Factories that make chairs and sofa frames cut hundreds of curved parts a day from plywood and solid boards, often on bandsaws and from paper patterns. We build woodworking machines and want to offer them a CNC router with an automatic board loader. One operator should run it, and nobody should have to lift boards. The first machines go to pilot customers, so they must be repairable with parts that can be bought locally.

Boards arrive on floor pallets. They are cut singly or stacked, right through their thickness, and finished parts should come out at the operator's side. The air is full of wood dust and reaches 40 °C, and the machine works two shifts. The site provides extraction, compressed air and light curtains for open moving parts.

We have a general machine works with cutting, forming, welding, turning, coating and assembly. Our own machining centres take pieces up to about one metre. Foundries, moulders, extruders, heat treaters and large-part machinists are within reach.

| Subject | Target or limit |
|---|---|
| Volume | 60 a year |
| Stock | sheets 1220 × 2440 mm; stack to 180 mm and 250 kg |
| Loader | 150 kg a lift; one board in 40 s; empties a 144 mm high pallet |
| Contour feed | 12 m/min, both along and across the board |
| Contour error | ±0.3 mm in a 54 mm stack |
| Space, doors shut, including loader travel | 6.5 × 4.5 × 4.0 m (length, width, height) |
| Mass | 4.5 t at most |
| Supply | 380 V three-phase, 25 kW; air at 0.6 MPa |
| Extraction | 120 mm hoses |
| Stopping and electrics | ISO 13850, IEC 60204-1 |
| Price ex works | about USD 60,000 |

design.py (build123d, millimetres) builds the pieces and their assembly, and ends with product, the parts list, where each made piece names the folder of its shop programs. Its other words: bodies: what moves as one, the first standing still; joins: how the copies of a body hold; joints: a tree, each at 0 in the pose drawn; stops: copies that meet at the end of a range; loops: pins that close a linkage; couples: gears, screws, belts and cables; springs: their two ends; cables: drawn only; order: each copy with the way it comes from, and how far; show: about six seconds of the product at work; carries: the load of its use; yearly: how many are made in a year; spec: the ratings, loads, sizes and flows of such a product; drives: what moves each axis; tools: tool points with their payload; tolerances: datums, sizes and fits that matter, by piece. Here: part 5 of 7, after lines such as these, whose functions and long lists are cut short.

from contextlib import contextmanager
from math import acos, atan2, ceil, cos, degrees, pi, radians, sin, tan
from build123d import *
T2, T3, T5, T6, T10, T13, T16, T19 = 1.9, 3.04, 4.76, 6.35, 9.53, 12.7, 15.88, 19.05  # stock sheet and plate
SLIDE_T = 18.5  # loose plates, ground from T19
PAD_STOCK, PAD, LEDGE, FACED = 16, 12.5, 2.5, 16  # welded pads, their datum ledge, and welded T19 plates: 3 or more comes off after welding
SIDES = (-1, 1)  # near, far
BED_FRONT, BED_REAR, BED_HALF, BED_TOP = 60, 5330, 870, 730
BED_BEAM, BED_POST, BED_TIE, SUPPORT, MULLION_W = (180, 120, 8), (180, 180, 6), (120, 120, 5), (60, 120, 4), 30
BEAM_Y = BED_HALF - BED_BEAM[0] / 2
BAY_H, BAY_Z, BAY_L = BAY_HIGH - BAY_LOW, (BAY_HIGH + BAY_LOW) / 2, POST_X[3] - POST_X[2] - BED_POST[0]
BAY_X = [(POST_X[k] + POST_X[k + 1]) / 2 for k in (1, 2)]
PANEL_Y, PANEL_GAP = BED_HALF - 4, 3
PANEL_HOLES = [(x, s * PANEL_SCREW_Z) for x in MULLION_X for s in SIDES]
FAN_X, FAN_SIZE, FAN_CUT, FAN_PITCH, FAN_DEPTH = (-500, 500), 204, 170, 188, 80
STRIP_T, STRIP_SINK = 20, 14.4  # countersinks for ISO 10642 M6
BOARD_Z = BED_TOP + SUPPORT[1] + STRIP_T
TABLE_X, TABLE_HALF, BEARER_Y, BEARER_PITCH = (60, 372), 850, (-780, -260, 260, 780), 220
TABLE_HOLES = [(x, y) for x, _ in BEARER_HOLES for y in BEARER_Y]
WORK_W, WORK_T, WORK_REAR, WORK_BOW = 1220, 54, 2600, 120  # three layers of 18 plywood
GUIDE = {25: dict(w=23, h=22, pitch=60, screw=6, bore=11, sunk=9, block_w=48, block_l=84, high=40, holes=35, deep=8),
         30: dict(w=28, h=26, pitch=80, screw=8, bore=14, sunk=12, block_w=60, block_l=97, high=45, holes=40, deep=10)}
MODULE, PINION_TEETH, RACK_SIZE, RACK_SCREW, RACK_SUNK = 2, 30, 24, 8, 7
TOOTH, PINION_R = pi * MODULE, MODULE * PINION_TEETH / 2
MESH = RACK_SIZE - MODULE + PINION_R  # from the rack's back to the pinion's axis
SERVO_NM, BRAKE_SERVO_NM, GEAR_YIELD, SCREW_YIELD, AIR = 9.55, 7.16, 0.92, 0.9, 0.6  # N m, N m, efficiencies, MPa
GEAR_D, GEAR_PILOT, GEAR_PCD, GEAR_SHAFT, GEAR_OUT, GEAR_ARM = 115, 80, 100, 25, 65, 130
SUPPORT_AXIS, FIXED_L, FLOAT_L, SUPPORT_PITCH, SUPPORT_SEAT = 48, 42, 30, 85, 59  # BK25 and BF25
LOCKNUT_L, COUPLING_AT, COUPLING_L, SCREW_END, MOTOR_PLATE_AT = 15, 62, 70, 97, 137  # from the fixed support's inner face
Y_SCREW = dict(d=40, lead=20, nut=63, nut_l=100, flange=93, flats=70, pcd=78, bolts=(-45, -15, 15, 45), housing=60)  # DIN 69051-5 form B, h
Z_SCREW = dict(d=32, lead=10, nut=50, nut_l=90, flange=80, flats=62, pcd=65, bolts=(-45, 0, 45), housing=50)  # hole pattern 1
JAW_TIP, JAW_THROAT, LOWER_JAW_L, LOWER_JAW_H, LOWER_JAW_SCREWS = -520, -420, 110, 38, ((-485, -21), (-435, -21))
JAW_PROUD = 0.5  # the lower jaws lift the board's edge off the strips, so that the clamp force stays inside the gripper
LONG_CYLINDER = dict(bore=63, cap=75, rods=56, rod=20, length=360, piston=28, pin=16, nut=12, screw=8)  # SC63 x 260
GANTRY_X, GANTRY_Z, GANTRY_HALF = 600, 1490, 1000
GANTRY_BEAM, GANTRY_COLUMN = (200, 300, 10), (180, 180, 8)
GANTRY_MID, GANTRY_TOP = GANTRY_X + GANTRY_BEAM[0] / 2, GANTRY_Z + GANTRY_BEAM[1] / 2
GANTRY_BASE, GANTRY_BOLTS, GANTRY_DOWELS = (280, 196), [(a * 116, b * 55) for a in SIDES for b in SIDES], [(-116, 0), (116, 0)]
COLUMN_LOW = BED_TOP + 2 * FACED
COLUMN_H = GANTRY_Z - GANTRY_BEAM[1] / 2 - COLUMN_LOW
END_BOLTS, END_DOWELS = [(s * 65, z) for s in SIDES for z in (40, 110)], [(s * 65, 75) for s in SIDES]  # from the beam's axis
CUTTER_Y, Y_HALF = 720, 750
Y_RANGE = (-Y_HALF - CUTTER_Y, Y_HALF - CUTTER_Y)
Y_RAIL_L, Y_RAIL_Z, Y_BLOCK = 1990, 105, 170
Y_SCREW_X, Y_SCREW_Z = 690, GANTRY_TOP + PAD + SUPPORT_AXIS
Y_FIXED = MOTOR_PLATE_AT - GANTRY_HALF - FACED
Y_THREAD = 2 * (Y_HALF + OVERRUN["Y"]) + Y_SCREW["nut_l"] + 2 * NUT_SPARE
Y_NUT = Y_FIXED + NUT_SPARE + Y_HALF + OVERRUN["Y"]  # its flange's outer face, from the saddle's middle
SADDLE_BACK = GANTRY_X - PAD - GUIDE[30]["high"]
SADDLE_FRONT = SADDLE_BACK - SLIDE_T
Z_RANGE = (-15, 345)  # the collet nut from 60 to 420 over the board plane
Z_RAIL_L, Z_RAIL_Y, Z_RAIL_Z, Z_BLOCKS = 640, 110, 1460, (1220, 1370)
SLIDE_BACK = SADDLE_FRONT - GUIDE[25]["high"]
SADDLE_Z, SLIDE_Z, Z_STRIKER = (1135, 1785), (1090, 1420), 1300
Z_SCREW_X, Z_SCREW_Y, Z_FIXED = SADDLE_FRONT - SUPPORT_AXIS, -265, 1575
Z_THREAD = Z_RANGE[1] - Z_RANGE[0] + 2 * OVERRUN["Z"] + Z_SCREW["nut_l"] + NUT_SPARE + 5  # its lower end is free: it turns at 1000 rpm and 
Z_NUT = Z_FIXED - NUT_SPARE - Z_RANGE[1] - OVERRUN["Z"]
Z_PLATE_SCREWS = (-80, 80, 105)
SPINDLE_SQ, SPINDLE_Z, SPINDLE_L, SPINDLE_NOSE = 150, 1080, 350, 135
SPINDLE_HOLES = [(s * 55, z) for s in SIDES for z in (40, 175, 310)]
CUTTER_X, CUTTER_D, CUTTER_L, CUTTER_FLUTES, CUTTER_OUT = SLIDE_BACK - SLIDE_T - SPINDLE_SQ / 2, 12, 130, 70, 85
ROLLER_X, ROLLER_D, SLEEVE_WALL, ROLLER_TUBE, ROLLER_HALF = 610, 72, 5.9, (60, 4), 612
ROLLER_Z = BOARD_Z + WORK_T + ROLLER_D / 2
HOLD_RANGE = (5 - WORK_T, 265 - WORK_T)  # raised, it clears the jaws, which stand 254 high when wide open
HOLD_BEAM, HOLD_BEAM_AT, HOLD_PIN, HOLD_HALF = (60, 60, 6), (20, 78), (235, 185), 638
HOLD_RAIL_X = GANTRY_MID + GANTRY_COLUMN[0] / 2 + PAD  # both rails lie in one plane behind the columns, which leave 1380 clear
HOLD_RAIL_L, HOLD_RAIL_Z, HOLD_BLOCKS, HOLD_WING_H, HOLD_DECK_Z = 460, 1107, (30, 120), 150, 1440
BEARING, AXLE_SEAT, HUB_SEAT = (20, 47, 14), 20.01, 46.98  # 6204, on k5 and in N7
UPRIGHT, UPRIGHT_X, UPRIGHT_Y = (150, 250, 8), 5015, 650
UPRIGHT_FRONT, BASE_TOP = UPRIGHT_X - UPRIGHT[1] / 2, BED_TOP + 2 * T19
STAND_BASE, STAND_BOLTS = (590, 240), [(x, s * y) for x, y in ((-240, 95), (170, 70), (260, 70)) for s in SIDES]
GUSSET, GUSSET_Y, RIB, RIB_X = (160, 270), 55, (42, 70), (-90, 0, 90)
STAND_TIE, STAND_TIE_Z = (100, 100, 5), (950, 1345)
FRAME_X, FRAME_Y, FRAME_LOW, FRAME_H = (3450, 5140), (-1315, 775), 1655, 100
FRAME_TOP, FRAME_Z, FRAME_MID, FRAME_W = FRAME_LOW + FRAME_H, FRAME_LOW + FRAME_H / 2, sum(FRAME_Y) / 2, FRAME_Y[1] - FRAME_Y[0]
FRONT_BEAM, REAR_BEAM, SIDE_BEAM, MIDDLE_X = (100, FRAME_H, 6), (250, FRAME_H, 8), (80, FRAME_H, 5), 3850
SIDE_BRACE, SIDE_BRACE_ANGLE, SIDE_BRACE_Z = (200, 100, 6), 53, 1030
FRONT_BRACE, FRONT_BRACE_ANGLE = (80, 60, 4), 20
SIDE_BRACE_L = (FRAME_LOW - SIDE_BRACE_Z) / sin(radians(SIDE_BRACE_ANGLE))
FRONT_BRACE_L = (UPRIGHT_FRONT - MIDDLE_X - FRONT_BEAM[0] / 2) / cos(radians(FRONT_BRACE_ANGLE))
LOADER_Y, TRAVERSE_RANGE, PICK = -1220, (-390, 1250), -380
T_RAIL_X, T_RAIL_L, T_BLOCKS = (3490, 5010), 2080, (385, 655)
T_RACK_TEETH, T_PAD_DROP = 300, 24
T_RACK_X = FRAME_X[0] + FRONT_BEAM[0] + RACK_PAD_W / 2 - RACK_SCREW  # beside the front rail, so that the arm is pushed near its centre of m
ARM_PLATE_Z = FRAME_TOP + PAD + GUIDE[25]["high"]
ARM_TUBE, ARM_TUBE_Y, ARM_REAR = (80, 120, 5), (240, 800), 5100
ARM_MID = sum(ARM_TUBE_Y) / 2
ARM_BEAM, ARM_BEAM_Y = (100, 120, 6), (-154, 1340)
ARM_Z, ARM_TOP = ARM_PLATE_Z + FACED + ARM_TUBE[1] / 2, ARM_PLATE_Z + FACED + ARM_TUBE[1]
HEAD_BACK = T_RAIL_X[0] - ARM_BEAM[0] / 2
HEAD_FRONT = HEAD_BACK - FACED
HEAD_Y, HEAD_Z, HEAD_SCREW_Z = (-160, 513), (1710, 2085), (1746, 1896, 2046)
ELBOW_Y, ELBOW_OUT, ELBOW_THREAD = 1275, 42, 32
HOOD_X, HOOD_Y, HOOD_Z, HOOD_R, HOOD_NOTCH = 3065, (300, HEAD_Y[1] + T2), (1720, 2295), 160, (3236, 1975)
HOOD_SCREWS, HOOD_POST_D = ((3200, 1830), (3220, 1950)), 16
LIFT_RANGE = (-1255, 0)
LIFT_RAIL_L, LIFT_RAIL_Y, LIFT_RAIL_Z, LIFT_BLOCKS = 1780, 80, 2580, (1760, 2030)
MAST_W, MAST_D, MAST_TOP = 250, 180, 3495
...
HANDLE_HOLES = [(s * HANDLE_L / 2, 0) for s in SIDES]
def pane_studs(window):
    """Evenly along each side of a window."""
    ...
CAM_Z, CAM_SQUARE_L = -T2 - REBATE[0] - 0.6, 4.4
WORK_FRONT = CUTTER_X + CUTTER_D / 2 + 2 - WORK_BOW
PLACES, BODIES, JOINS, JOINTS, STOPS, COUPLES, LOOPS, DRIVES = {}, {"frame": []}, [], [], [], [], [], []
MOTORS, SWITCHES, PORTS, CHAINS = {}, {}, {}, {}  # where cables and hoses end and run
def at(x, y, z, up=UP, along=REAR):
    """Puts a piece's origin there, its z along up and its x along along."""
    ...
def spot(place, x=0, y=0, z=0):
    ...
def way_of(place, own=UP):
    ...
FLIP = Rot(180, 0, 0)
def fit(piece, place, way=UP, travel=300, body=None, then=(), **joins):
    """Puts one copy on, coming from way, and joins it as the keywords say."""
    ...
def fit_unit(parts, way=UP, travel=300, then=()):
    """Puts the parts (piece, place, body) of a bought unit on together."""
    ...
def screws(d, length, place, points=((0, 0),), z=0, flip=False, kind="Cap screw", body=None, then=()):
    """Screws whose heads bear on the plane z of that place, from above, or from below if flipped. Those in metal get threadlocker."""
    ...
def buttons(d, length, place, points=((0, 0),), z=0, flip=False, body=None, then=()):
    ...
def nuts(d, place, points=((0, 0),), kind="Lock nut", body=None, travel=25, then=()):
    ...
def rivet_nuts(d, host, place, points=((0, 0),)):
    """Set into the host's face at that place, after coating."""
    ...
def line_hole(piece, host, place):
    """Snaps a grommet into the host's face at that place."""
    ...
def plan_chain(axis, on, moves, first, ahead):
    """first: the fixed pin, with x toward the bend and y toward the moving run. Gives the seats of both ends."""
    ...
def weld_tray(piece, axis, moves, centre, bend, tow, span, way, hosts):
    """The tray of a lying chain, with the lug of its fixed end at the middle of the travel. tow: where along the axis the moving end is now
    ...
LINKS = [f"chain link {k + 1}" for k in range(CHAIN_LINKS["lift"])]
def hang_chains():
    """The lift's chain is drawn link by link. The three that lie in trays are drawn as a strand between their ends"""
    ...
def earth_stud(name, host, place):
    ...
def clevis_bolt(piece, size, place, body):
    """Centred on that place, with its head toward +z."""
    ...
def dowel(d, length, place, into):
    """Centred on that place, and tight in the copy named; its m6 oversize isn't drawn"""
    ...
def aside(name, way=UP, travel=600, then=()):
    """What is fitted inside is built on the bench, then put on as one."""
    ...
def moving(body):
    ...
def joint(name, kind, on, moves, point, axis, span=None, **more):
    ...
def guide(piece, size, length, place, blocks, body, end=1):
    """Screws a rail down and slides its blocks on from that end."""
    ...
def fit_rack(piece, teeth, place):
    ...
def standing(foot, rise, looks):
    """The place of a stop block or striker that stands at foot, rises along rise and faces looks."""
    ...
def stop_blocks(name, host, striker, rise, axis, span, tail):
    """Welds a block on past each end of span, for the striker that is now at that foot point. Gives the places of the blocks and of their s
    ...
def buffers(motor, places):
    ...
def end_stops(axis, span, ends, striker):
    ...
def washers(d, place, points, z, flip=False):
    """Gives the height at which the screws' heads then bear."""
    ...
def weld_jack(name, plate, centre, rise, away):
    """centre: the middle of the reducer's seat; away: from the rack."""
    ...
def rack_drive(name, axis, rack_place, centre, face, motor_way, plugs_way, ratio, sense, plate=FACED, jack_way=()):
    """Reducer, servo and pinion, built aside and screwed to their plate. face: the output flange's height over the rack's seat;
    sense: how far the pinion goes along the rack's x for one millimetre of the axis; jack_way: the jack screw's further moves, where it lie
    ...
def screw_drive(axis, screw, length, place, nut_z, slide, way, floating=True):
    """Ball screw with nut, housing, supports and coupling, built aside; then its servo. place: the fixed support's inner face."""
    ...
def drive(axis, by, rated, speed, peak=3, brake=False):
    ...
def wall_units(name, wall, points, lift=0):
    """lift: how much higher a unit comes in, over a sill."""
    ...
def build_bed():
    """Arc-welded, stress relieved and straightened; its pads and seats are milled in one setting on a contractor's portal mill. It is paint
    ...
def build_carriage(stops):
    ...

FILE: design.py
def build_gantry():
    with aside("gantry", UP, 400):
        beam = fit("Gantry beam", at(GANTRY_MID, 0, GANTRY_Z, along=FAR))
        fit("Gantry cap", at(GANTRY_MID, GANTRY_HALF, GANTRY_Z, FAR), FAR, weld=[beam])
        end = fit("Gantry end", at(GANTRY_MID, -GANTRY_HALF, GANTRY_Z, NEAR), NEAR, weld=[beam])
        fit("Fixed support pad", at(Y_SCREW_X, Y_FIXED - FIXED_L / 2, GANTRY_TOP), weld=[beam])
        fit("Floating support pad", at(Y_SCREW_X, Y_FIXED + Y_THREAD + FLOAT_L / 2, GANTRY_TOP), weld=[beam])
        for s in SIDES:
            column = fit("Gantry column", at(GANTRY_MID, s * BEAM_Y, COLUMN_LOW + COLUMN_H / 2, (0, s, 0), UP), DOWN, weld=[beam])
            fit("Gantry foot", at(GANTRY_MID, s * BEAM_Y, COLUMN_LOW - FACED), DOWN, weld=[column])
            fit("Hold-down rail pad", at(HOLD_RAIL_X - PAD, s * BEAM_Y, HOLD_RAIL_Z, REAR, UP), REAR, weld=[column])
            fit("Y rail pad", at(GANTRY_X, 0, GANTRY_Z + s * Y_RAIL_Z, FRONT, FAR), FRONT, weld=[beam])
            fit("Cylinder deck", at(ROLLER_X + HOLD_PIN[0], s * (HOLD_HALF - T16 / 2), HOLD_DECK_Z), REAR, weld=[beam])
        brackets = [fit("Tray bracket", at(GANTRY_X + GANTRY_BEAM[0], y, GANTRY_TOP, FAR), REAR, weld=[beam]) for y in TRAY_BRACKET_Y]
        weld_tray("Y tray", "Y", "saddle", Y_TRAY_AT, NEAR, CUTTER_Y + Y_TOW_Y, Y_RANGE, UP, brackets)
        stops = stop_blocks("Y", beam, (GANTRY_X, CUTTER_Y, GANTRY_Z), FRONT, FAR, Y_RANGE, DOWN)
    for k, s in enumerate(SIDES, 1):
        foot = at(GANTRY_MID, s * BEAM_Y, COLUMN_LOW)
        screws(16, 30, foot, GANTRY_BOLTS)
        for x, y in GANTRY_DOWELS:
            dowel(10, 30, foot * Pos(x, y, -FACED), f"Gantry seat-{k}")
        guide("Hold-down rail", 25, HOLD_RAIL_L, at(HOLD_RAIL_X, s * BEAM_Y, HOLD_RAIL_Z, REAR, UP), [ROLLER_Z + z - HOLD_RAIL_Z for z in HOLD_BLOCKS], "hold-down")
    flange = at(GANTRY_MID, -GANTRY_HALF - FACED, GANTRY_Z, NEAR)
    fit("Y motor plate", flange, NEAR)
    screws(8, 35, flange, END_BOLTS, washers(8, flange, END_BOLTS, T19))
    for point in END_DOWELS:
        dowel(10, 30, flange * Pos(*point), end)
    for s in SIDES:
        guide("Y rail", 30, Y_RAIL_L, at(GANTRY_X - PAD, 0, GANTRY_Z + s * Y_RAIL_Z, FRONT, FAR), [CUTTER_Y + b * Y_BLOCK for b in SIDES], "saddle")
    wall_units("Lubricator", at(GANTRY_MID, BED_HALF, COLUMN_LOW + COLUMN_H / 2, FAR, FRONT), [(0, 0)])
    joint("Y", "slide", "frame", "saddle", (SADDLE_BACK, CUTTER_Y, GANTRY_Z), FAR, full_travel("Y", Y_RANGE), after={"Z": 100})
    motor = screw_drive("Y", Y_SCREW, Y_THREAD, at(Y_SCREW_X, Y_FIXED, Y_SCREW_Z, NEAR), Y_FIXED - CUTTER_Y - Y_NUT, "saddle", UP)
    drive("Y", motor, SERVO_NM * 2 * pi * SCREW_YIELD / Y_SCREW["lead"] * 1000, 250)
    return buffers("Y", stops)


def build_hold_down():
    axle = at(ROLLER_X, 0, ROLLER_Z, NEAR)
    wings = {s: at(HOLD_RAIL_X + GUIDE[25]["high"] + FACED / 2, s * BEAM_Y, ROLLER_Z + sum(HOLD_BLOCKS) / 2, REAR, (0, s, 0)) for s in SIDES}
    with moving("hold-down"):
        with aside("hold-down", REAR, 700):
            beam = fit("Hold-down beam", at(ROLLER_X + HOLD_BEAM_AT[0], 0, ROLLER_Z + HOLD_BEAM_AT[1], along=FAR))
            for s in SIDES:
                end = fit("Hold-down end", axle * Pos(0, 0, -s * (HOLD_HALF - T16 / 2)), (0, s, 0), weld=[beam])
                fit("Hold-down wing", wings[s], (0, s, 0), weld=[end])
            with moving("roller"), aside("roller", DOWN, 150):
                tube = fit("Roller tube", at(ROLLER_X, 0, ROLLER_Z, along=FAR))
                faces = {s: at(ROLLER_X, s * ROLLER_HALF, ROLLER_Z, (0, s, 0)) for s in SIDES}
                hubs = {s: fit("Roller hub", faces[s], (0, s, 0), weld=[tube]) for s in SIDES}
                fit("Roller sleeve", at(ROLLER_X, 0, ROLLER_Z, along=FAR), FAR, 2 * ROLLER_HALF, glue=[tube])
                for s in SIDES:
                    seat = faces[s] * Pos(0, 0, -BEARING[2])
                    outer, inner = fit_unit([("Bearing outer ring", seat), ("Bearing inner ring", seat, "hold-down")], (0, s, 0))
                    JOINS.append([outer, hubs[s], "press"])
                    fit("Stub axle", faces[s], (0, s, 0), body="hold-down", press=[inner])
            for s in SIDES:
                screws(10, 35, axle, z=s * HOLD_HALF, flip=s < 0)
        for s in SIDES:
            screws(6, 22, wings[s], WING_BOLTS, FACED / 2)
    for s, ram in zip(SIDES, ("near hold-down rod", "far hold-down rod")):
        x, y = ROLLER_X + HOLD_PIN[0], s * (HOLD_HALF - T16 / 2)
        deck = PORTS["hold-down", s] = at(x, y, HOLD_DECK_Z, along=(0, -s, 0))
        cylinder = fit_unit([("Hold-down cylinder", deck), ("Hold-down rod", at(x, y, ROLLER_Z + HOLD_PIN[1]), ram)], UP, 700)
        joint(ram, "slide", "frame", ram, spot(deck), UP)
        LOOPS.append({"between": [ram, "hold-down"], "at": [x, y, ROLLER_Z + HOLD_PIN[1]], "axis": FAR})
        screws(8, 30, deck, grid(LONG_CYLINDER["rods"], LONG_CYLINDER["rods"]), -T16, True)
        clevis_bolt("Hold-down clevis bolt", LONG_CYLINDER, at(x, y, ROLLER_Z + HOLD_PIN[1], (0, -s, 0)), ram)
    joint("hold-down", "slide", "frame", "hold-down", (HOLD_RAIL_X, 0, ROLLER_Z + HOLD_BLOCKS[0]), UP, HOLD_RANGE)
    joint("roller", "hinge", "hold-down", "roller", spot(axle), FAR)
    STOPS.extend({"joint": "hold-down", "at": end, "between": cylinder} for end in HOLD_RANGE)
    # Two cylinders lift at full pressure and press at 0.15 MPa; one is named
    drive("hold-down", cylinder, 2 * AIR * pi / 4 * (LONG_CYLINDER["bore"] ** 2 - LONG_CYLINDER["rod"] ** 2), 200, 1)


def build_cutting_head(y_ends):
    saddle, slide = at(SADDLE_FRONT, CUTTER_Y, 0, REAR, FAR), at(SLIDE_BACK - SLIDE_T, CUTTER_Y, 0, REAR, FAR)
    nose = PORTS["spindle"] = at(CUTTER_X, CUTTER_Y, SPINDLE_Z)
    with moving("saddle"):
        with aside("saddle", FRONT):
            plate = fit("Saddle", saddle)
            end_stops("Y", Y_RANGE, y_ends, fit("Long striker", standing((SADDLE_BACK, CUTTER_Y, GANTRY_Z), REAR, FAR), REAR, weld=[plate]))
            stops = stop_blocks("Z", plate, (SADDLE_FRONT, CUTTER_Y, Z_STRIKER), FRONT, UP, Z_RANGE, FAR)
            fit("Y tow arm", CHAINS["Y"]["seats"][1], REAR, 40, weld=[plate])
            ends = buffers("Z", stops)
            for s in SIDES:
                guide("Z rail", 25, Z_RAIL_L, at(SADDLE_FRONT, CUTTER_Y + s * Z_RAIL_Y, Z_RAIL_Z, FRONT, UP), [z - Z_RAIL_Z for z in Z_BLOCKS], "Z slide")
        screws(8, 28, saddle, block_holes(30, Y_BLOCK_AT), flip=True)
        screws(10, 40, saddle, Y_HOUSING_BOLTS, flip=True)
        shelf = at(Z_SCREW_X, CUTTER_Y + Z_SCREW_Y, Z_FIXED + MOTOR_PLATE_AT)
        fit("Z motor plate", shelf)
        screws(8, 35, shelf, [(SUPPORT_AXIS + SLIDE_T / 2, y) for y in Z_PLATE_SCREWS], T19)
        joint("Z", "slide", "saddle", "Z slide", (SLIDE_BACK, CUTTER_Y, Z_STRIKER), UP, full_travel("Z", Z_RANGE))
        motor = screw_drive("Z", Z_SCREW, Z_THREAD, at(Z_SCREW_X, CUTTER_Y + Z_SCREW_Y, Z_FIXED, along=FAR), Z_NUT - Z_FIXED, "Z slide", FRONT, floating=False)
        drive("Z", motor, BRAKE_SERVO_NM * 2 * pi * SCREW_YIELD / Z_SCREW["lead"] * 1000, 167, brake=True)
    with moving("Z slide"):
        with aside("Z slide", FRONT):
            plate = fit("Z slide", slide)
            end_stops("Z", Z_RANGE, ends, fit("Striker", standing((SLIDE_BACK, CUTTER_Y, Z_STRIKER), REAR, UP), REAR, weld=[plate]))
            motor = fit_unit([("Spindle", nose), ("Spindle shaft", nose, "spindle")], FRONT)
            screws(10, 35, slide, [(y, SPINDLE_Z + z) for y, z in SPINDLE_HOLES], SLIDE_T)
        screws(6, 25, slide, block_holes(25, Z_BLOCK_AT), flip=True)
        screws(8, 35, slide, Z_HOUSING_BOLTS, flip=True)
    with moving("spindle"):
        chuck = nose * Pos(0, 0, -SPINDLE_NOSE)
        collet = fit("Collet", chuck, DOWN, 60)
        fit("Collet nut", chuck, DOWN, 60)
        fit("Cutter", chuck, DOWN, 80, clamp=[collet])
    joint("spindle", "hinge", "Z slide", "spindle", spot(nose), DOWN)
    drive("spindle", motor, 9.5, 18000 * 6, 1.2)
    table = at(sum(TABLE_X) / 2, 0, BOARD_Z - STRIP_T)
    fit("Outfeed table", table, FRONT, 400)
    screws(6, 35, table, TABLE_HOLES, STRIP_T - 0.5, kind="Countersunk screw")

def build_stand():
    tie_x, front_x = UPRIGHT_FRONT + STAND_TIE[0] / 2, FRAME_X[0] + FRONT_BEAM[0] / 2
    uprights = {}
    with aside("loader stand"):
        rear = fit("Rear beam", at(UPRIGHT_X, FRAME_MID, FRAME_Z, along=FAR))
        sides = [fit("Side beam", at((FRAME_X[0] + FRONT_BEAM[0] + UPRIGHT_FRONT) / 2, FRAME_MID + s * (FRAME_W - SIDE_BEAM[0]) / 2, FRAME_Z), weld=[rear]) for s in SIDES]
        front = fit("Front beam", at(front_x, FRAME_MID, FRAME_Z, along=FAR), weld=sides)
        middle = fit("Middle beam", at(MIDDLE_X, FRAME_MID, FRAME_Z, along=FAR), weld=sides)
        weld_tray("Traverse tray", "traverse", "arm", T_TRAY_AT, FAR, LOADER_Y + ARM_MID, TRAVERSE_RANGE, REAR, [rear])
        for s, y in zip(SIDES, FRAME_Y):
            out = (0, s, 0)
            fit("Rear beam cap", at(UPRIGHT_X, y, FRAME_Z, out), out, weld=[rear])
            fit("Front beam cap", at(front_x, y, FRAME_Z, out), out, weld=[front])
            upright = uprights[s] = fit("Upright", at(UPRIGHT_X, s * UPRIGHT_Y, (FRAME_LOW + BASE_TOP) / 2, FRONT, UP), DOWN, weld=[rear])
            foot = fit("Stand foot", at(UPRIGHT_X, s * UPRIGHT_Y, BASE_TOP - T19), DOWN, weld=[upright])
            for g in SIDES:
                fit("Upright gusset", at(UPRIGHT_FRONT, s * UPRIGHT_Y + g * GUSSET_Y - T13 / 2, BASE_TOP, FAR, FRONT), FRONT, weld=[upright, foot])
            for x in RIB_X:
                fit("Upright rib", at(UPRIGHT_X + x - s * T13 / 2, s * (UPRIGHT_Y + UPRIGHT[0] / 2), BASE_TOP, (s, 0, 0), out), out, weld=[upright, foot])
        ties = [fit("Stand tie", at(tie_x, 0, z, along=FAR), REAR, weld=list(uprights.values())) for z in STAND_TIE_Z]
        a = radians(SIDE_BRACE_ANGLE)
        root = at(UPRIGHT_X, -UPRIGHT_Y - UPRIGHT[0] / 2, SIDE_BRACE_Z, (0, sin(a), cos(a)), (0, -cos(a), sin(a)))
        fit("Side brace", root * Pos(SIDE_BRACE_L / 2, 0), REAR, weld=[uprights[-1], rear])
        a = radians(FRONT_BRACE_ANGLE)
        for y, host in ((-UPRIGHT_Y, uprights[-1]), (0, ties[1]), (UPRIGHT_Y, uprights[1])):
            root = at(UPRIGHT_FRONT, y, STAND_TIE_Z[1], (sin(a), 0, cos(a)), (-cos(a), 0, sin(a)))
            fit("Front brace", root * Pos(FRONT_BRACE_L / 2, 0), DOWN, 200, weld=[host, middle])
        for x, host in zip(T_RAIL_X, (front, rear)):
            fit("Traverse rail pad", at(x, FRAME_MID, FRAME_TOP, along=FAR), weld=[host])
        fit("Traverse rack pad", at(T_RACK_X + RACK_SCREW, FRAME_MID, FRAME_TOP, along=FAR), weld=[front])
        stops = stop_blocks("traverse", middle, (MIDDLE_X, LOADER_Y + ARM_MID, FRAME_TOP), UP, FAR, TRAVERSE_RANGE, REAR)
        laser = PORTS["laser"] = at(LOAD_EDGE, FRAME_Y[0] + SIDE_BEAM[0] + LASER_REACH, LASER_Z, along=FAR)
        fit("Laser tab", laser, FAR, 40, weld=[sides[0]])
        lug = at(T_RISER_X, UPRIGHT_Y - UPRIGHT[0] / 2 - LUG_REACH, T_RISER_Z, along=NEAR)
        line_hole("Conduit grommet", fit("Conduit lug", lug * Pos(0, 0, -T6), NEAR, 40, weld=[uprights[1]]), lug)
        fit("Line laser", laser, UP, 60)
        fit("Switch nut", laser * Pos(0, 0, T6), UP, 60)
    for s in SIDES:
        wall_units("Stop station", at(UPRIGHT_X + UPRIGHT[1] / 2, s * UPRIGHT_Y, (FRAME_LOW + BASE_TOP) / 2, REAR, FAR), [(0, 0)])
        for bolt in STAND_BOLTS:
            screws(16, 35, at(UPRIGHT_X, s * UPRIGHT_Y, BASE_TOP), [bolt])
    for x in T_RAIL_X:
        guide("Traverse rail", 25, T_RAIL_L, at(x, FRAME_MID, FRAME_TOP + PAD, along=FAR), [LOADER_Y + y - FRAME_MID for y in T_BLOCKS], "arm")
    return buffers("traverse", stops)


ARM = Pos(0, LOADER_Y, 0)


def build_loader(traverse_ends):
    joint("traverse", "slide", "frame", "arm", (T_RAIL_X[1], LOADER_Y + ARM_MID, ARM_PLATE_Z), FAR, full_travel("traverse", TRAVERSE_RANGE))
    joint("lift", "slide", "arm", "column", (MAST_BACK, LOADER_Y, LIFT_PINION_Z), UP, full_travel("lift", LIFT_RANGE), after={"traverse": PICK})
    traverse_seat = at(T_RACK_X, FRAME_MID, FRAME_TOP + PAD, along=NEAR)
    lift_seat = ARM * at(LIFT_RACK_X, MAST_W / 2 + PAD, LIFT_RACK_Z, FAR, DOWN)
    traverse_rack = fit_rack("Traverse rack", T_RACK_TEETH, traverse_seat)
    head = ARM * at(HEAD_FRONT, 0, 0, REAR, FAR)
    with moving("arm"):
        with aside("loader arm"):
            beam = fit("Arm beam", ARM * at(T_RAIL_X[0], sum(ARM_BEAM_Y) / 2, ARM_Z, along=FAR))
            tubes = [fit("Arm tube", ARM * at((HEAD_BACK + ARM_BEAM[0] + ARM_REAR) / 2, y, ARM_Z), REAR, weld=[beam]) for y in ARM_TUBE_Y]
            for s, end, y, tube in zip(SIDES, ARM_BEAM_Y, ARM_TUBE_Y, tubes):
                fit("Arm beam cap", ARM * at(T_RAIL_X[0], end, ARM_Z, (0, s, 0)), (0, s, 0), weld=[beam])
                fit("Arm tube cap", ARM * at(ARM_REAR, y, ARM_Z, REAR, FAR), REAR, weld=[tube])
            ear = fit("Arm front plate", ARM * at(T_RAIL_X[0], ARM_MID, ARM_PLATE_Z), DOWN, weld=[beam, *tubes])
            foot = fit("Arm rear plate", ARM * at(T_RAIL_X[1], ARM_MID, ARM_PLATE_Z), DOWN, weld=tubes)
            end_stops("traverse", TRAVERSE_RANGE, traverse_ends, fit("Traverse striker", ARM * standing((MIDDLE_X, ARM_MID, ARM_PLATE_Z), DOWN, FAR), DOWN, weld=[ear]))
            plate = fit("Head plate", head, FRONT, weld=[beam])
            cheek = fit("Lift drive plate", ARM * at(LIFT_PINION[0], LIFT_GEAR_Y, LIFT_PINION_Z, NEAR), FRONT, weld=[plate])
            weld_jack("lift", cheek, spot(ARM, LIFT_PINION[0], LIFT_GEAR_Y, LIFT_PINION_Z), FAR, FRONT)
            weld_jack("traverse", ear, spot(ARM, T_RACK_X + MESH, ARM_MID, ARM_PLATE_Z + FACED), UP, REAR)
            striker = fit("Striker", ARM * standing((HEAD_FRONT, LIFT_STOP_Y, LIFT_PINION_Z), FRONT, UP), FRONT, weld=[plate])
            fit("Traverse tow arm", CHAINS["traverse"]["seats"][1], UP, 40, weld=[foot])
            line_hole("Arm grommet", beam, ARM * at(HEAD_BACK + ARM_BEAM[0], ELBOW_Y, ARM_Z, REAR, FAR))
            mesh, motor = rack_drive("traverse", "traverse", traverse_seat, (0, LOADER_Y + ARM_MID, 0), GUIDE[25]["high"] + FACED, REAR, NEAR, 10, -1,
                                     jack_way=[(350, 0, 0), (0, 0, 600)])
            mesh.append(traverse_rack)
            drive("traverse", motor, SERVO_NM * 10 * GEAR_YIELD / PINION_R * 1000, 600)
            mesh, motor = rack_drive("lift", "lift", lift_seat, (0, 0, LIFT_PINION_Z), GEAR_OUT - 1, UP, FRONT, 20, 1, T19)
            drive("lift", motor, BRAKE_SERVO_NM * 20 * GEAR_YIELD / PINION_R * 1000, 300, brake=True)
            for x, z in HOOD_SCREWS:
                fit("Hood post", ARM * at(x, LIFT_GEAR_Y, z, FAR), FAR)
            screws(6, 30, ARM * at(0, LIFT_GEAR_Y, 0, NEAR), HOOD_SCREWS, T19)
            with moving("column"), aside("column", NEAR):
                mesh.append(build_column(lift_seat, striker))
            screws(6, 22, head, block_holes(25, LIFT_BLOCK_AT), FACED)
        for x in T_RAIL_X:
            screws(6, 22, ARM * at(x, ARM_MID, ARM_PLATE_Z), block_holes(25, ARM_BLOCK_AT), FACED)

        hood = ARM * at(HOOD_X, HOOD_Y[1], HOOD_Z[0], NEAR)
        with aside("hood", UP, 700):
            wrap = fit("Hood wrap", hood * Pos(0, 0, T2))
            fit("Hood far side", hood, FAR, weld=[wrap])
            fit("Hood near side", hood * Pos(0, 0, HOOD_Y[1] - HOOD_Y[0] - T2), NEAR, weld=[wrap])
        buttons(6, 12, ARM * at(0, HOOD_Y[0] + T2, 0, NEAR), HOOD_SCREWS, flip=True)
        edge = [(HEAD_BACK - FACED / 2, z) for z in HEAD_SCREW_Z]
        buttons(5, 12, ARM * at(0, HEAD_Y[1] + T2, 0, NEAR), edge, flip=True)
        fit("Head guard", ARM * at(HEAD_BACK, HEAD_Y[0], HEAD_Z[0]), NEAR)
        buttons(5, 12, ARM * at(0, HEAD_Y[0] - T2, 0, NEAR), edge)
        fit("Conduit elbow", ARM * at(HEAD_BACK, ELBOW_Y, ARM_Z, FRONT, NEAR), FRONT)
        shelf = ARM * at(CHAIN_X, CHAIN_Y, ARM_TOP)
        rivet_nuts(6, fit("Chain shelf", shelf), shelf * Pos(0, 0, T3), ANCHOR_HOLES)
        buttons(6, 12, ARM * at(0, 0, ARM_TOP + T3), SHELF_SCREWS)
    bracket = ARM * at(CHAIN_END[0], CHAIN_Y, CHAIN_END[1])
    with moving("column"):
        rivet_nuts(6, "Column channel-1", ARM * at(0, -MAST_W / 2, 0, NEAR), BRACKET_SCREWS)
        carrier = fit("Chain bracket", bracket, NEAR)
        rivet_nuts(6, carrier, bracket, ANCHOR_HOLES)
        buttons(6, 16, ARM * at(0, -MAST_W / 2 - T3, 0, NEAR), BRACKET_SCREWS)
        apron = bracket * at(BRACKET_X[0] - CHAIN_END[0], 0, 0, FRONT, NEAR)
        rivet_nuts(6, carrier, apron, BRACKET_CLIPS)
        buttons(6, 16, apron, BRACKET_CLIPS)
        buttons(5, 8, ARM * at(MAST_FRONT, 0, 0, FRONT, NEAR), MAST_CLIPS)
    plan_chain("lift", "arm", "column", shelf * at(0, 0, T3 + ANCHOR_H, NEAR, UP), LIFT_AHEAD)


def build_column(rack_seat, striker):
    channel = fit("Column channel", ARM * at(MAST_FRONT, 0, MAST_LOW))
    for z in DIAPHRAGM_Z:
        fit("Column diaphragm", ARM * at(MAST_FRONT, 0, z), REAR, weld=[channel])
    back = fit("Column back", ARM * at(MAST_BACK - PAD, 0, MAST_LOW, REAR, FAR), REAR, weld=[channel])
    fit("Column foot", ARM * at(MAST_X, 0, MAST_FOOT), DOWN, weld=[channel, back])
    fit("Column cap", ARM * at(MAST_X, 0, MAST_TOP), weld=[channel, back])
    fit("Lift rack pad", rack_seat * Pos(0, RACK_SCREW, -PAD), FAR, weld=[channel])
    stops = stop_blocks("lift", back, (MAST_BACK, LOADER_Y + LIFT_STOP_Y, LIFT_PINION_Z), REAR, DOWN, LIFT_RANGE, NEAR)
    end_stops("lift", LIFT_RANGE, buffers("lift", stops), striker)
    for z in LIFT_LEAD_Z:
        line_hole("Column grommet", back, ARM * at(MAST_BACK, LIFT_LEAD_Y, z, REAR, FAR))
    for s in SIDES:
        guide("Lift rail", 25, LIFT_RAIL_L, ARM * at(MAST_BACK, s * LIFT_RAIL_Y, LIFT_RAIL_Z, REAR, UP), [z - LIFT_RAIL_Z for z in LIFT_BLOCKS], "arm", -1)
    return fit_rack("Lift rack", LIFT_RACK_TEETH, rack_seat)


def build_suction_frame():
    deck, middle = ARM * at(MAST_X, 0, PROFILE_TOP), PROFILE_TOP - PROFILE / 2
    hangers = {(x, s): ARM * at(x, s * HANGER_Y, PROFILE_TOP, along=(s, 0, 0)) for x in BAR_X for s in SIDES}
    stalk = PORTS["stalk"] = ARM * at(STALK_X, -PROFILE_Y - SLOT_AT, PROFILE_TOP - PROFILE, DOWN)
    with moving("column"):
        with aside("suction frame", DOWN, 30, [(0, -1200, 0)]):
            line_hole("Deck grommet", fit("Frame deck", deck), deck * Pos(*DECK_WAY, T13))
            profiles = {s: fit("Frame profile", ARM * at(PROFILE_X[0], s * PROFILE_Y, middle), DOWN) for s in SIDES}
            seats = [deck * Pos(x, y) for x, y in DECK_BOLTS] + [stalk]
            seats += [hanger * at(x, HANGER_WALL, z, FAR) for hanger in hangers.values() for x, z in HANGER_BOLTS]
            for seat in sorted(seats, key=lambda p: p.position.X):
                fit("T-nut", seat * Pos(0, 0, -SLOT_LIP), REAR, PROFILE_X[1] - seat.position.X + 30)
            buttons(8, 25, deck, DECK_BOLTS, T13)
            for s in SIDES:
                for x, end in zip(PROFILE_X, (FRONT, REAR)):
                    fit("Profile cap", ARM * at(x, s * PROFILE_Y, middle, end, FAR), end, press=[profiles[s]])
            fit("Probe stalk", stalk, DOWN)
            tip = stalk * Pos(0, 0, STALK_L) * FLIP
            probe = fit_unit([("Board sensor", tip), ("Sensor plunger", tip, "plunger")], DOWN)
            wall_units("Ejector", deck * FLIP, [(EJECTOR_X, 0)])
            for x, name in zip(BAR_X, ("front bar", "rear bar")):
                build_suction_bar(name, ARM * at(x, 0, BAR_TOP, along=FAR), [hangers[x, s] for s in SIDES])
        screws(12, 25, deck, MAST_BOLTS, flip=True)
    joint("plunger", "slide", "column", "plunger", spot(tip, z=-PROBE_L), UP, (0, PROBE_STROKE), holds_by="load")
    STOPS.extend({"joint": "plunger", "at": end, "between": probe} for end in (0, PROBE_STROKE))


SPRINGS = []


def build_suction_bar(name, place, hangers):
    brackets, bushes, rods = [], [], []
    for hanger in hangers:
        with aside(f"{name} hanger {len(brackets) + 1}", way_of(hanger, FAR), 200):
            brackets.append(fit("Hanger bracket", hanger))
            bushes.append(fit("Hanger bush", hanger * Pos(0, 0, -T6), DOWN))
            screws(5, 16, hanger, bolt_circle(BUSH_PCD, angles=BUSH_ANGLES))
        screws(8, 16, hanger * Location(Plane.XZ), HANGER_BOLTS, -HANGER_WALL - T6, True)
    with moving(name):
        with aside(name, DOWN, 300):
            bar = fit("Suction bar", place)
            for s in SIDES:
                fit("Bar cap", place * standing((s * BAR_L / 2, 0, 0), UP, (s, 0, 0)), (0, s, 0), glue=[bar])
            fit("Suction foam", place * Pos(0, 0, -BAR_H - FOAM_T), DOWN, glue=[bar])
            PORTS[name] = place * Pos(BAR_PORT, 0)
            fit("Hose nipple", PORTS[name])
            for s in SIDES:
                foot = place * Pos(s * HANGER_Y, 0)
                with aside(f"{name} rod {len(rods) + 1}"):
                    fit("Hanger foot", foot * Location(Plane.XZ))
                    screws(6, 10, foot * Location(Plane.XZ), FOOT_SCREWS, -FOOT_W / 2, True)
                    rods.append(fit("Hanger rod", foot * Pos(0, 0, FOOT_H)))
                    screws(10, 40, foot, z=FOOT_SUNK, flip=True)
                screws(8, 20, foot, [(b * FOOT_PITCH / 2, 0) for b in SIDES], FOOT_EAR)  # with sealant: they enter the vacuum chamber
                SPRINGS.append({"copy": fit("Hanger spring", foot * Pos(0, 0, FOOT_H)), "from": [name, spot(foot, z=FOOT_H)], "to": ["column", spot(foot, z=FOOT_H + SPRING_L)]})
        for hanger in hangers:
            collar = fit("Hanger collar", hanger, UP, 20)
            buttons(8, 16, hanger, z=COLLAR[1])
    joint(name, "slide", "column", name, spot(place), UP, (0, HANGER_TRAVEL))
    STOPS.extend([{"joint": name, "at": 0, "between": [collar, brackets[1]]}, {"joint": name, "at": HANGER_TRAVEL, "between": [rods[0], bushes[0]]}])


def rebate_place(door, opening):
    return opening * at(-door["w"] / 2 - REBATE[1], 0, -T2 - REBATE[0], along=NEAR)


def strap_end(door, opening, leaf):
    """Inside, beside the hinges; leaf: 0 on the wall, 1 on the door."""
    return opening * Pos(door["w"] / 2 + DOOR_EARTH[leaf], door["hinges"][0] - DOOR_EARTH[2], -T2) * FLIP


def weld_leaf(leaf, window, inside, key):
    """Studs for the pane and a pad for the lock's key, on a leaf's inner face."""
    for point in pane_studs(window):
        fit("Weld stud", inside * Pos(*point), way_of(inside), 30, weld=[leaf])
    fit("Key pad", key, way_of(key), 40, weld=[leaf])


def fit_key(key):
    fit("Lock key", key * Pos(0, 0, T5), way_of(key), 40)
    buttons(4, 8, key, KEY_HOLES, T5 + 4)


def glaze(kind, leaf, window, inside):
    inward = way_of(inside)
    fit(f"{kind} glazing", inside, inward, glue=[leaf])
    fit(f"{kind} pane", inside * Pos(0, 0, GLAZING_T), inward)
    fit(f"{kind} frame", inside * Pos(0, 0, GLAZING_T + PANE_T), inward)
    nuts(5, inside * Pos(0, 0, GLAZING_T + PANE_T + T2), pane_studs(window), "Nut")  # with threadlocker


def door_key(opening):
    """On a side door's inner face, with z inward and x toward the rebate."""
    return opening * at(DOOR_LOCK_AT[0] - SIDE_DOOR["w"] / 2, DOOR_LOCK_AT[1], -T2, DOWN, FRONT)


HATCH_KEY = at(T2, OPENING_Y[1] - HATCH_LOCK_AT[0], HATCH_LOCK_AT[1], REAR, FAR)


def hang_door(name, piece, door, opening, stop):
    """The door is fitted out on the bench, hung shut, and its cams go on from inside."""
    out, pins = way_of(opening), [opening * Pos(door["w"] / 2, y) for y in door["hinges"]]
    latches = [(f"{name} latch {k}", opening * Pos(*p)) for k, p in enumerate(latch_points(door), 1)]
    with moving(name), aside(name, out, 200):
        leaf = fit(piece, opening)
        earth_stud(name, leaf, strap_end(door, opening, 1))
        if door is SIDE_DOOR:
            inside = opening * Pos(0, 0, -T2) * FLIP
            weld_leaf(leaf, DOOR_WINDOW, inside, door_key(opening))
            glaze("Door", leaf, DOOR_WINDOW, inside)
            fit_key(door_key(opening))
        else:
            PORTS["isolator"] = opening
            switch = fit_unit([("Isolator", opening), ("Isolator knob", opening, "isolator")], out)
            buttons(5, 12, opening, grid(ISOLATOR_PITCH, ISOLATOR_PITCH), -T2, True)
            # The knob turns the switch on the console's back through a plug-in coupling, which isn't drawn
            joint("isolator", "hinge", name, "isolator", spot(opening), out, (0, 90), holds_by=switch)
        for pin in pins:
            hinge = fit_unit([("Hinge door leaf", pin), ("Hinge wall leaf", pin, "frame")], out)
        buttons(5, 8, opening, hinge_holes(door, -1), -T2, True)
        for latch, place in latches:
            upright = place * Rot(0, 0, 90 - 90 * door["up"])
            pair = fit_unit([("Latch case", upright), ("Latch lever", upright, latch)], out)
            buttons(5, 8, upright, [(0, y) for y in LATCH_HOLES], -T2, True)
            joint(latch, "hinge", name, latch, spot(place), way_of(place, (0, 0, -door["up"])), (0, 90), holds_by=pair)
    buttons(5, 8, opening, hinge_holes(door, 1), -T2, True)
    for latch, place in latches:
        fit("Latch cam", place * Pos(0, 0, CAM_Z), -Vector(out), 30, latch)
        buttons(5, 12, place, z=CAM_Z - T5, flip=True, body=latch)
    joint(name, "hinge", "frame", name, spot(pins[0], z=HINGE_T), way_of(opening, FAR), (0, 180), after={latch: 90 for latch, _ in latches}, holds_by=hinge)
    STOPS.extend([{"joint": name, "at": 0, "between": [leaf, stop]}, {"joint": name, "at": 180, "between": hinge}])


def console_at(z, y=CONSOLE_MID):
    return at(-CONSOLE_OUT, y, z, FRONT, NEAR)


def weld_cabin(doors):
    """Tube frame, with the skins stitch-welded on from inside; powder-coated as one."""
    half, rear_x, side_y = STUD[0] / 2, CABIN_D - STUD_X, CABIN_HALF - STUD_X
    wall = at(0, OPENING_MID, 0, REAR, FAR)
    eaves = fit("Eaves rail", at(STUD_X, 0, STUD_TOP + half, along=FAR))
    far, middle, near = [fit(piece, at(STUD_X, y, STUD_TOP / 2, FRONT, UP), FRONT, weld=[eaves])
                         for piece, y in (("Hatch post", STUD_Y), ("Middle post", OPENING_Y[0] - half), ("Console post", -STUD_Y))]
    low, sill, lintel = [fit("Front rail", at(STUD_X, OPENING_MID, z, along=FAR), FRONT, weld=[far, middle]) for z in (SKIRT_H, OUTLET_Z[0] - half, HATCH_TOP + half + 5)]
    kick = fit("Console rail", at(STUD_X, (OPENING_Y[0] - STUD[0] - OPENING_Y[1]) / 2, SKIRT_H - half, along=FAR), FRONT, weld=[middle, near])
    shells, rear_posts, stops = {}, {}, {}
    for s, post in ((-1, near), (1, far)):
        out = (0, s, 0)
        stub = fit("Corner rail", at(STUD_X, s * sum(STUB_Y) / 2, SKIRT_SCREW_Z, FRONT, out), FRONT, weld=[post])
        shell = shells[s] = fit("Near shell" if s < 0 else "Far shell", Pos(), out, 500, weld=[post, eaves])
        corner, rear_posts[s] = [fit("Cabin post", at(rear_x, s * y, STUD_TOP / 2, REAR, UP), FRONT, 100, weld=[shell]) for y in (side_y, REAR_OPENING + half)]
        fit("Side rail", at(sum(SIDE_RAIL_X) / 2, s * side_y, SKIRT_SCREW_Z, out), DOWN, weld=[corner])
        fit("Side rail", at(sum(SIDE_RAIL_X) / 2, s * side_y, STUD_TOP - half, DOWN), weld=[corner, shell])
        fit("Rear rail", at(rear_x, s * sum(REAR_RAIL_Y) / 2, SKIRT_SCREW_Z, REAR, out), FRONT, 100, weld=[corner, rear_posts[s]])
        fit("Cabin tie", at(TIE_SCREW_X, s * BED_HALF, BED_TOP - BED_BEAM[1] / 2, (0, 0, s)), (0, -s, 0), 100, weld=[rear_posts[s]])
        stops[s] = fit("Side door rebate", rebate_place(SIDE_DOOR, doors[s]), (0, -s, 0), weld=[shell])
        earth_stud("near door" if s < 0 else "far door", shell, strap_end(SIDE_DOOR, doors[s], 0))
    SWITCHES["locks"] = [HATCH_KEY * Pos(0, 0, STUD[0] + T6), *[door_key(doors[s]) * Pos(0, 0, REBATE[0] + T6) for s in SIDES]]
    for place, host in zip(SWITCHES["locks"], (far, stops[-1], stops[1])):
        fit("Lock plate", place * Pos(0, 0, -T6), way_of(place), 60, weld=[host])
    earth_stud("hatch", lintel, at(STUD_X + half, HATCH_EARTH[0], HATCH_TOP + half + 5, REAR, UP))
    rear_eaves = fit("Eaves rail", at(rear_x, 0, STUD_TOP + half, along=FAR), weld=[*rear_posts.values(), *shells.values()])
    fit("Rear header", at(CABIN_D - T2, 0, REAR_LINTEL, REAR, FAR), REAR, weld=[rear_eaves, *shells.values()])
    fit("Front skirt", at(0, 0, 0, REAR, FAR), FRONT, weld=[low, kick])
    panel = fit("Front panel", wall, FRONT, weld=[low, sill])
    fit("Outlet jamb", at(0, OUTLET_EDGE, OUTLET_Z[0]), FRONT, weld=[panel])
    fit("Front header", wall * Pos(0, HATCH_TOP), FRONT, weld=[lintel, eaves])
    with aside("console", FRONT, 300):
        face = fit("Console face", Pos(0, CONSOLE_MID))
        cheeks = [fit("Console near side", at(0, CONSOLE_Y[0] + T2, 0, NEAR), NEAR, weld=[face]), fit("Console far side", at(0, CONSOLE_Y[1], 0, NEAR), FAR, weld=[face])]
        stops[0] = fit("Console door rebate", rebate_place(CONSOLE_DOOR, doors[0]), REAR, weld=[face])
        earth_stud("console door", face, strap_end(CONSOLE_DOOR, doors[0], 0))
        earth_stud("cabin", cheeks[0], at(CONSOLE_EARTH[0], CONSOLE_Y[0] + T2, CONSOLE_EARTH[1], FAR))
        top = fit("Desk top", at(-CONSOLE_OUT, CONSOLE_MID, DESK_TOP - T2), FRONT, weld=[face])
        fit("Desk rim", at(-CONSOLE_OUT, CONSOLE_MID, DESK_TOP - DESK_T), FRONT, weld=[top])
        for y in DESK_RIB_Y:
            fit("Desk rib", at(-CONSOLE_OUT - DESK_RIB_L / 2, CONSOLE_MID + y, DESK_TOP - T2 - DESK_RIB[1] / 2), DOWN, 60, weld=[top, face])
    JOINS.extend([[cheeks[0], shells[-1], "weld"], [cheeks[1], panel, "weld"]])
    ribs = [fit("Roof rib", at(CABIN_D / 2, s * ROOF_RIB_Y, EAVES - ROOF_RIB[1] / 2), weld=[eaves, rear_eaves]) for s in SIDES]
    fit("Roof", Pos(0, 0, EAVES), weld=[eaves, rear_eaves, *ribs, *shells.values()])
    return stops


def hang_hatch():
    face = at(0, OPENING_MID, HATCH_Z, FRONT, NEAR)
    edges = [(y, (0, -s, 0)) for s, y in zip(SIDES, OPENING_Y)]
    for (y, inward), post in zip(edges, ("Middle post-1", "Hatch post-1")):
        for x, z in (HATCH_PIVOT, STRUT_LOW):
            rivet_nuts(8, post, at(x, y, z, inward))
    with moving("hatch"), aside("hatch", FRONT, 200):
        leaf = fit("Hatch", face)
        earth_stud("hatch", leaf, at(T2, *HATCH_EARTH, REAR, FAR))
        for y, inward in edges:
            fit("Strut lug", at(STRUT_TOP[0], y + inward[1] * LUG_IN, STRUT_TOP[1], NEAR), REAR, weld=[leaf])
        inside = face * Pos(*WINDOW_AT, -T2) * FLIP
        weld_leaf(leaf, HATCH_WINDOW, inside, HATCH_KEY)
        glaze("Hatch", leaf, HATCH_WINDOW, inside)
        fit_key(HATCH_KEY)
        fit("Handle", face * Pos(*HANDLE_AT), FRONT)
        buttons(8, 20, face * Pos(*HANDLE_AT), HANDLE_HOLES, -T2, True)
    lean = Rot(0, degrees(atan2(STRUT_TOP[0] - STRUT_LOW[0], STRUT_TOP[1] - STRUT_LOW[1])), 0)
    for k, (y, inward) in enumerate(edges, 1):
        tube, rod, line = f"strut {k}", f"strut rod {k}", y + inward[1] * STRUT_IN
        low, top = Pos(STRUT_LOW[0], line, STRUT_LOW[1]) * lean, Pos(STRUT_TOP[0], line, STRUT_TOP[1]) * lean
        fit("Pivot spacer", at(HATCH_PIVOT[0], y, HATCH_PIVOT[1], inward), FRONT, 40)
        fit("Hatch pivot", at(HATCH_PIVOT[0], y, HATCH_PIVOT[1], inward), inward, 40, then=[(300, 0, 0), (0, 0, -CABIN_H)])
        strut = fit_unit([("Strut tube", low, tube), ("Strut rod", top, rod)], REAR, 100)
        sleeve = fit("Strut sleeve", at(STRUT_LOW[0], y, STRUT_LOW[1], inward), REAR, 100)
        fit("Strut pin", at(STRUT_LOW[0], y, STRUT_LOW[1], inward), inward, 400, then=[(CABIN_D + 50, 0, 0)])
        lug = at(STRUT_TOP[0], y + inward[1] * (LUG_IN + T5 / 2), STRUT_TOP[1], inward)
        fit("Strut top pin", lug, inward, 60, "hatch")
        nuts(8, lug * FLIP * Pos(0, 0, T5), kind="Nut", body="hatch")  # with threadlocker
        joint(tube, "hinge", "frame", tube, spot(low), FAR)
        joint(rod, "slide", tube, rod, spot(low, z=100), way_of(low))
        LOOPS.append({"between": [rod, "hatch"], "at": spot(top), "axis": FAR})
    joint("hatch", "hinge", "frame", "hatch", (HATCH_PIVOT[0], OPENING_MID, HATCH_PIVOT[1]), FAR, (0, HATCH_OPEN), holds_by=strut)
    STOPS.extend([{"joint": "hatch", "at": 0, "between": [leaf, sleeve]}, {"joint": "hatch", "at": HATCH_OPEN, "between": strut}])

def build_cabin():
    doors = {s: at(SIDE_DOOR_AT[0], s * CABIN_HALF, SIDE_DOOR_AT[1], (0, s, 0)) for s in SIDES}
    doors[0] = at(-CONSOLE_OUT, CONSOLE_MID, CONSOLE_DOOR_Z, FRONT, FAR)
    with aside("cabin", UP, 2100):
        stops = weld_cabin(doors)
        SWITCHES["doors"] = [at(STUD_X, OPENING_Y[0], HATCH_SWITCH_Z, FAR)]
        SWITCHES["doors"] += [rebate_place(SIDE_DOOR, doors[s]) * Pos(0, DOOR_SWITCH_IN, REBATE[0] - DOOR_GAP) for s in SIDES]
        for place, wall in zip(SWITCHES["doors"], (STUD[0], REBATE[0] - DOOR_GAP, REBATE[0] - DOOR_GAP)):
            fit("Door switch", place, way_of(place, DOWN), 200)
            fit("Switch nut", place * FLIP * Pos(0, 0, wall), way_of(place, DOWN), 40)
        hang_hatch()
        hang_door("near door", "Side door", SIDE_DOOR, doors[-1], stops[-1])
        hang_door("far door", "Side door", SIDE_DOOR, doors[1], stops[1])
        hang_door("console door", "Console door", CONSOLE_DOOR, doors[0], stops[0])
        for place in SWITCHES["locks"]:
            fit("Guard lock", place, way_of(place), 60)
            screws(5, 16, place, LOCK_HOLES, 9)
        screen, keys = console_at(SCREEN_Z), console_at(BUTTON_Z)
        rivet_nuts(4, "Console face-1", screen, SCREEN_SCREWS)
        rivet_nuts(4, "Console face-1", keys, BUTTON_SCREWS)
        with aside("screen", FRONT, 200):
            plate = fit("Screen plate", screen)
            for x, y in SCREEN_STUDS:
                fit("Clinch stud", screen * Pos(x, y, T3) * FLIP, FRONT, 30, press=[plate])
            fit("Controller", screen, REAR)
            nuts(5, screen * FLIP * Pos(0, 0, UNIT_EAR), SCREEN_STUDS, "Nut")
        buttons(4, 12, screen, SCREEN_SCREWS, T3)
        with aside("buttons", FRONT, 200):
            fit("Button plate", keys)
            kinds = ("Stop button", "Push button", "Push button", "Key switch", "Push button")
            fit_unit([(kind, keys * Pos(x, 0, T3)) for kind, x in zip(kinds, BUTTON_X)], FRONT)
            fit_unit([("Button nut", keys * Pos(x, 0) * FLIP) for x in BUTTON_X], REAR)
        buttons(4, 12, keys, BUTTON_SCREWS, T3)
        line_hole("Cord grommet", "Console face-1", console_at(CORD_AT[1], CORD_AT[0]))
        gland = at(PLUG_AT[0], CONSOLE_Y[0], PLUG_AT[1], NEAR)
        fit("Supply gland", gland, NEAR, 30)
        fit("Gland nut", gland * FLIP * Pos(0, 0, T2), FAR, 30, then=[(300, 0, 0), (0, 0, -400)])
        for s in SIDES:
            for piece, z in REAR_FITTINGS.items():
                place = PORTS[piece, s] = at(CABIN_D, s * REAR_FITTING_Y, z, REAR, FAR)
                fit(piece, place, REAR, 80)
                fit("Button nut", place * FLIP * Pos(0, 0, T2), FRONT, 80)
        back = at(T2 + STUD[0], CONSOLE_MID, 0, REAR, FAR)
        for post, y in BACK_PANEL_POSTS.items():
            rivet_nuts(5, f"{post}-1", back, [(y - CONSOLE_MID, z) for z in BACK_PANEL_Z])
        with aside("console back", REAR, 200):
            panel = fit("Console back", back)
            fit("Outlet guide", Pos(T2 + STUD[0] + T3, CONSOLE_Y[1], OUTLET_GUIDE_Z), REAR, weld=[panel])
            earth_stud("console back", panel, back * Pos(*BACK_EARTH) * FLIP)
            line_hole("Lamp grommet", panel, back * Pos(LAMP_AT[1] - CONSOLE_MID, LAMP_WAY_Z, T3))
            line_hole("Short slot grommet", panel, back * Pos(CONSOLE_WAY_Y, CONSOLE_WAY_Z, T3))
            rivet_nuts(5, panel, back * Rot(0, 180, 0), unit_holes("Isolator switch", (0, CONSOLE_DOOR_Z)))
            wall_units("Isolator switch", back * Rot(0, 180, 0), [(0, CONSOLE_DOOR_Z)])
        buttons(5, 12, back, BACK_PANEL_HOLES, T3)
        lamp = Pos(*LAMP_AT, CABIN_H)
        fit_unit([("Lamp foot", lamp), *[(f"{colour} tier", lamp * Pos(0, 0, LAMP_BASE + k * LAMP_TIER)) for k, colour in enumerate(("Green", "Amber", "Red"))]])
        buttons(5, 12, lamp, LAMP_HOLES, -T2, True)
    for k, s in enumerate(SIDES, 1):
        tie = at(TIE_SCREW_X, s * BED_HALF, BED_TOP - BED_BEAM[1] / 2, (0, s, 0))
        screws(8, 20, tie, z=washers(8, tie, [(0, 0)], T6))
        front = at(0, 0, 0, FRONT, NEAR)
        seats = {f"Side rail-{2 * k - 1}": (at(0, s * CABIN_HALF, SKIRT_SCREW_Z, (0, s, 0)), [(x, 0) for x in SKIRT_SIDE_SCREWS]),
                 "Console post-1" if s < 0 else "Hatch post-1": (front, [(-s * y, z) for y, z in SKIRT_FRONT_SCREWS if y == STUD_Y]),
                 f"Corner rail-{k}": (front, [(-s * y, z) for y, z in SKIRT_FRONT_SCREWS if y > STUD_Y]),
                 f"Rear rail-{k}": (at(CABIN_D, 0, 0, REAR, FAR), [(s * y, SKIRT_SCREW_Z) for y in SKIRT_REAR_SCREWS])}
        for host, (place, points) in seats.items():
            rivet_nuts(5, host, place * Pos(0, 0, -T2), points)
        fit("Near skirt" if s < 0 else "Far skirt", Pos(), (0, s, 0), 700)
        for place, points in seats.values():
            buttons(5, 12, place, points)
    pendant = at(0, *PENDANT_AT, FRONT, NEAR)
    case, dial = fit_unit([("Pendant", pendant), ("Pendant dial", pendant * Pos(*DIAL_AT), "handwheel")], FRONT)
    JOINS.append([case, "Near shell-1", "magnet"])
    joint("handwheel", "hinge", "frame", "handwheel", spot(pendant, *DIAL_AT, 50), FRONT, holds_by=[case, dial])


def close_bed():
    for s in SIDES:
        for x in BAY_X:
            place = at(x, s * PANEL_Y, BAY_Z, (0, s, 0))
            if (s, x) == (-1, BAY_X[1]):
                with aside("fan panel", NEAR, 300):
                    panel = fit("Fan panel", place)
                    earth_stud("fan panel", panel, place * Pos(BAY_EARTH[1][0], 0, -T2) * FLIP)
                    fit("Panel gasket", place * Pos(0, 0, -T2 - GASKET_T), FAR, glue=[panel])
                    fit_unit([("Filter fan", place * Pos(fan, 0)) for fan in FAN_X], NEAR)
                    buttons(5, 12, place, [p for fan in FAN_X for p in grid(FAN_PITCH, FAN_PITCH, (fan, 0))], -T2, True)
                buttons(5, 12, place, PANEL_HOLES)
            else:
                fit("Bed panel", place, (0, s, 0))
                buttons(5, 8, place, PANEL_HOLES)


x_stops = build_bed()
close_bed()
build_carriage(x_stops)
y_buffers = build_gantry()
build_hold_down()
build_cutting_head(y_buffers)
build_loader(build_stand())
build_suction_frame()
hang_chains()
build_cabin()
fit("Workpiece", at(WORK_FRONT, 0, BOARD_Z), FRONT, 3000, "workpiece")
WORK_TILT = degrees(JAW_PROUD / (WORK_REAR + JAW_TIP - JAW_THROAT - WORK_FRONT))
joint("workpiece", "turn-slide", "frame", "workpiece", (WORK_FRONT, 0, BOARD_Z), FRONT, about=list(NEAR), range={"slide": [-WORK_BOW - 10, WORK_REAR + 100], "turn": [0, 10]},
      after={"hold-down": HOLD_RANGE[1]}, loose=True)

# ======================================================================== cables and hoses
# Rails
#   380 V 3~ 50 Hz, 63 A   site supply, 5 x 10 mm2 with earth > isolator > breaker > two contactors in series > inverter, in 10 mm2 cores
#   380 V 3~, 25 A         drive breaker, behind the contactors > servo drives, 4 x 4 mm2
#   earth, 10 mm2          isolator's terminal > studs on cabin and console back, and the bay's earth bar > bay stud, inverter, drives, power supply;
#                          straps to the three doors, the hatch and the fan panel
#   24 V DC, 10 A          power supply, fed through the 6 A control breaker > controller, safety relay, standstill monitor, fans, lubricator, line laser
#   24 V DC, safe          safety relay > valve board, stop valves, dump valve, lock solenoids; after its delay, brakes and contactor coils
#   air, 0.6 MPa           site hose > air unit > dump valve > the island's cylinder zone; its vacuum zone and the spindle's air seal are fed ahead of the dump valve
# Loads
#   X near, X far, Y, traverse servos, 6 A (18 A peak)   servo drives 1, 2, 3, 5; a motor cable 4 x 1.5 and an encoder cable each
#   Z and lift servos, 4.5 A (13.5 A peak), 24 V brakes  servo drives 4, 6 and their brake outputs; motor cable 4 x 1.5 + 2, encoder cable
#   spindle, 26 A, with fan and thermistor               inverter with braking resistor and its cut-out; shielded cable 4 x 6, and a four-core lead
#   two limit switches for each of the six servos        the limit inputs of its own drive; a three-core lead each. Each side of X is homed on its own switch, and either stops both
#   board sensor, vacuum switch                          inputs of servo drive 6; a three-core lead each
#   reed switches of the jaws and of the hold-down       inputs of servo drives 1, 2 and 3; a lead each. X enters its last 180 only while both report the roller up
#   air pressure switch                                  safety relay, in the dump valve's lead; low air is a stop
#   five stop buttons, three door switches, three locks  safety relay, a two-channel lead each; the first push button is its reset
#   the site's light curtains round carriage and loader  safety relay, through the two fence sockets; no axis runs while a socket is open
#   buttons, key switch, handwheel, tower lamp           controller; a lead each
#   drives and inverter                                  controller, by one fieldbus cable from unit to unit; safety relay, by a yellow stop and STO lead likewise
#   four valves, 0.125 A                                 valve board, switched by the controller's outputs; without current the vacuum stays on
# Stop, category 1
#   at once      the relay orders drives, inverter and controller to brake, dumps the air and shuts the stop valves: jaws and roller stay where they are
#   after 0.5 s  it takes the servos' torque off (STO) and lets the brakes close
#   at rest      when the standstill monitor finds the spindle still, or after 10 s, it drops the inverter's STO and both contactors; only the monitor frees the locks
# Cable clips, ties and plugs aren't drawn
CABLES = []
AXES = ("X near", "X far", "Y", "Z", "traverse", "lift")  # in the order of their drives
LANES = [Vector(i, j, -i - j) * 9 for i, j in ((0, 0), (1, 0), (0, 1), (-1, 1), (-1, 0), (0, -1), (1, -1))]  # places in a bundle
CHAIN_LANES = [(10.5 * i, 14 * j) for i in (0, 1, -1) for j in (0, 1, -1)]  # places in an energy chain
RUN_Z, RUN_Y, RISER = BAY_Z + BAY_WAY_Z, dict(mains=-350, console=-300, near=-240, far=-180, carriage=-120, stand=-60, leads=-10, guards=40), (870, 930)
LINK_DEPTH = 245  # the wiring from unit to unit, in front of the bay's back
COIL_R, COIL_TURNS = 15, 84
COIL_PATH = ((-25, -1455, 950), (-70, -1400, 760), (-120, -1290, 675), (-135, -1180, 700), (-125, -1130, 785))


def via(body, *points, on=Pos(), r=0):
    """Corners of a cable's way, on that body."""
    return [(body, Vector(spot(on, *point)), r) for point in points]


def lane(corners, k):
    return [(body, point + LANES[k], r) for body, point, r in corners]


def through_chain(axis, k, out=ANCHOR_H + 60):
    """From so far before an energy chain's fixed pin to as far past its moving one."""
    pins, (on, moves), (up, across) = CHAINS[axis]["pins"], CHAINS[axis]["bodies"], CHAIN_LANES[k]
    if axis == "lift":
        loop = [corner for body, pin in zip(LINKS, pins) for corner in via(body, (0, up, across), on=pin, r=100)]
    else:
        r = CHAIN_SPAN / 2 - up
        loop = [corner for body, y in ((on, up), (moves, CHAIN_SPAN - up)) for corner in via(body, (CHAINS[axis]["bend"] + r, y, across), on=pins[0], r=r)]
    return via(on, (-out, up, across), on=pins[0]) + loop + via(moves, (out, up, across), on=pins[-1])


def rounded_way(d, corners):
    """Both ends of each bend, with the heading there. A loop between two bodies is left free."""
    legs = [b[1] - a[1] for a, b in zip(corners, corners[1:])]
    room = [leg.length / (1 if k in (0, len(legs) - 1) else 2) for k, leg in enumerate(legs)]
    points = [(*corners[0][:2], legs[0].normalized())]
    for k, (body, corner, r) in enumerate(corners[1:-1]):
        a, b = legs[k].normalized(), legs[k + 1].normalized()
        reach = min(max(r, 4 * d) * tan(radians(a.get_angle(b)) / 2), room[k], room[k + 1])
        points += [(body, corner - a * reach, a), (body, corner + b * reach, b)]
    way = []
    for point in [*points, (*corners[-1][:2], legs[-1].normalized())]:
        if not way or (point[1] - way[-1][1]).length > 1:
            way.append(point)
        elif point[0] != way[-1][0]:
            way.pop()
    return way


def lay(d, way, finish="black rubber"):
    CABLES.append({"d": d, "finish": finish, "through": [[body, [round(v, 2) for v in p], [round(v, 4) for v in heading]] for body, p, heading in way]})


def cable(d, *legs, finish="black rubber"):
    """The last leg is given from its terminal outward."""
    lay(d, rounded_way(d, [corner for leg in (*legs[:-1], legs[-1][::-1]) for corner in leg]), finish)


def hose(*legs):
    cable(HOSE_D, *legs, finish="#14202c plastic")
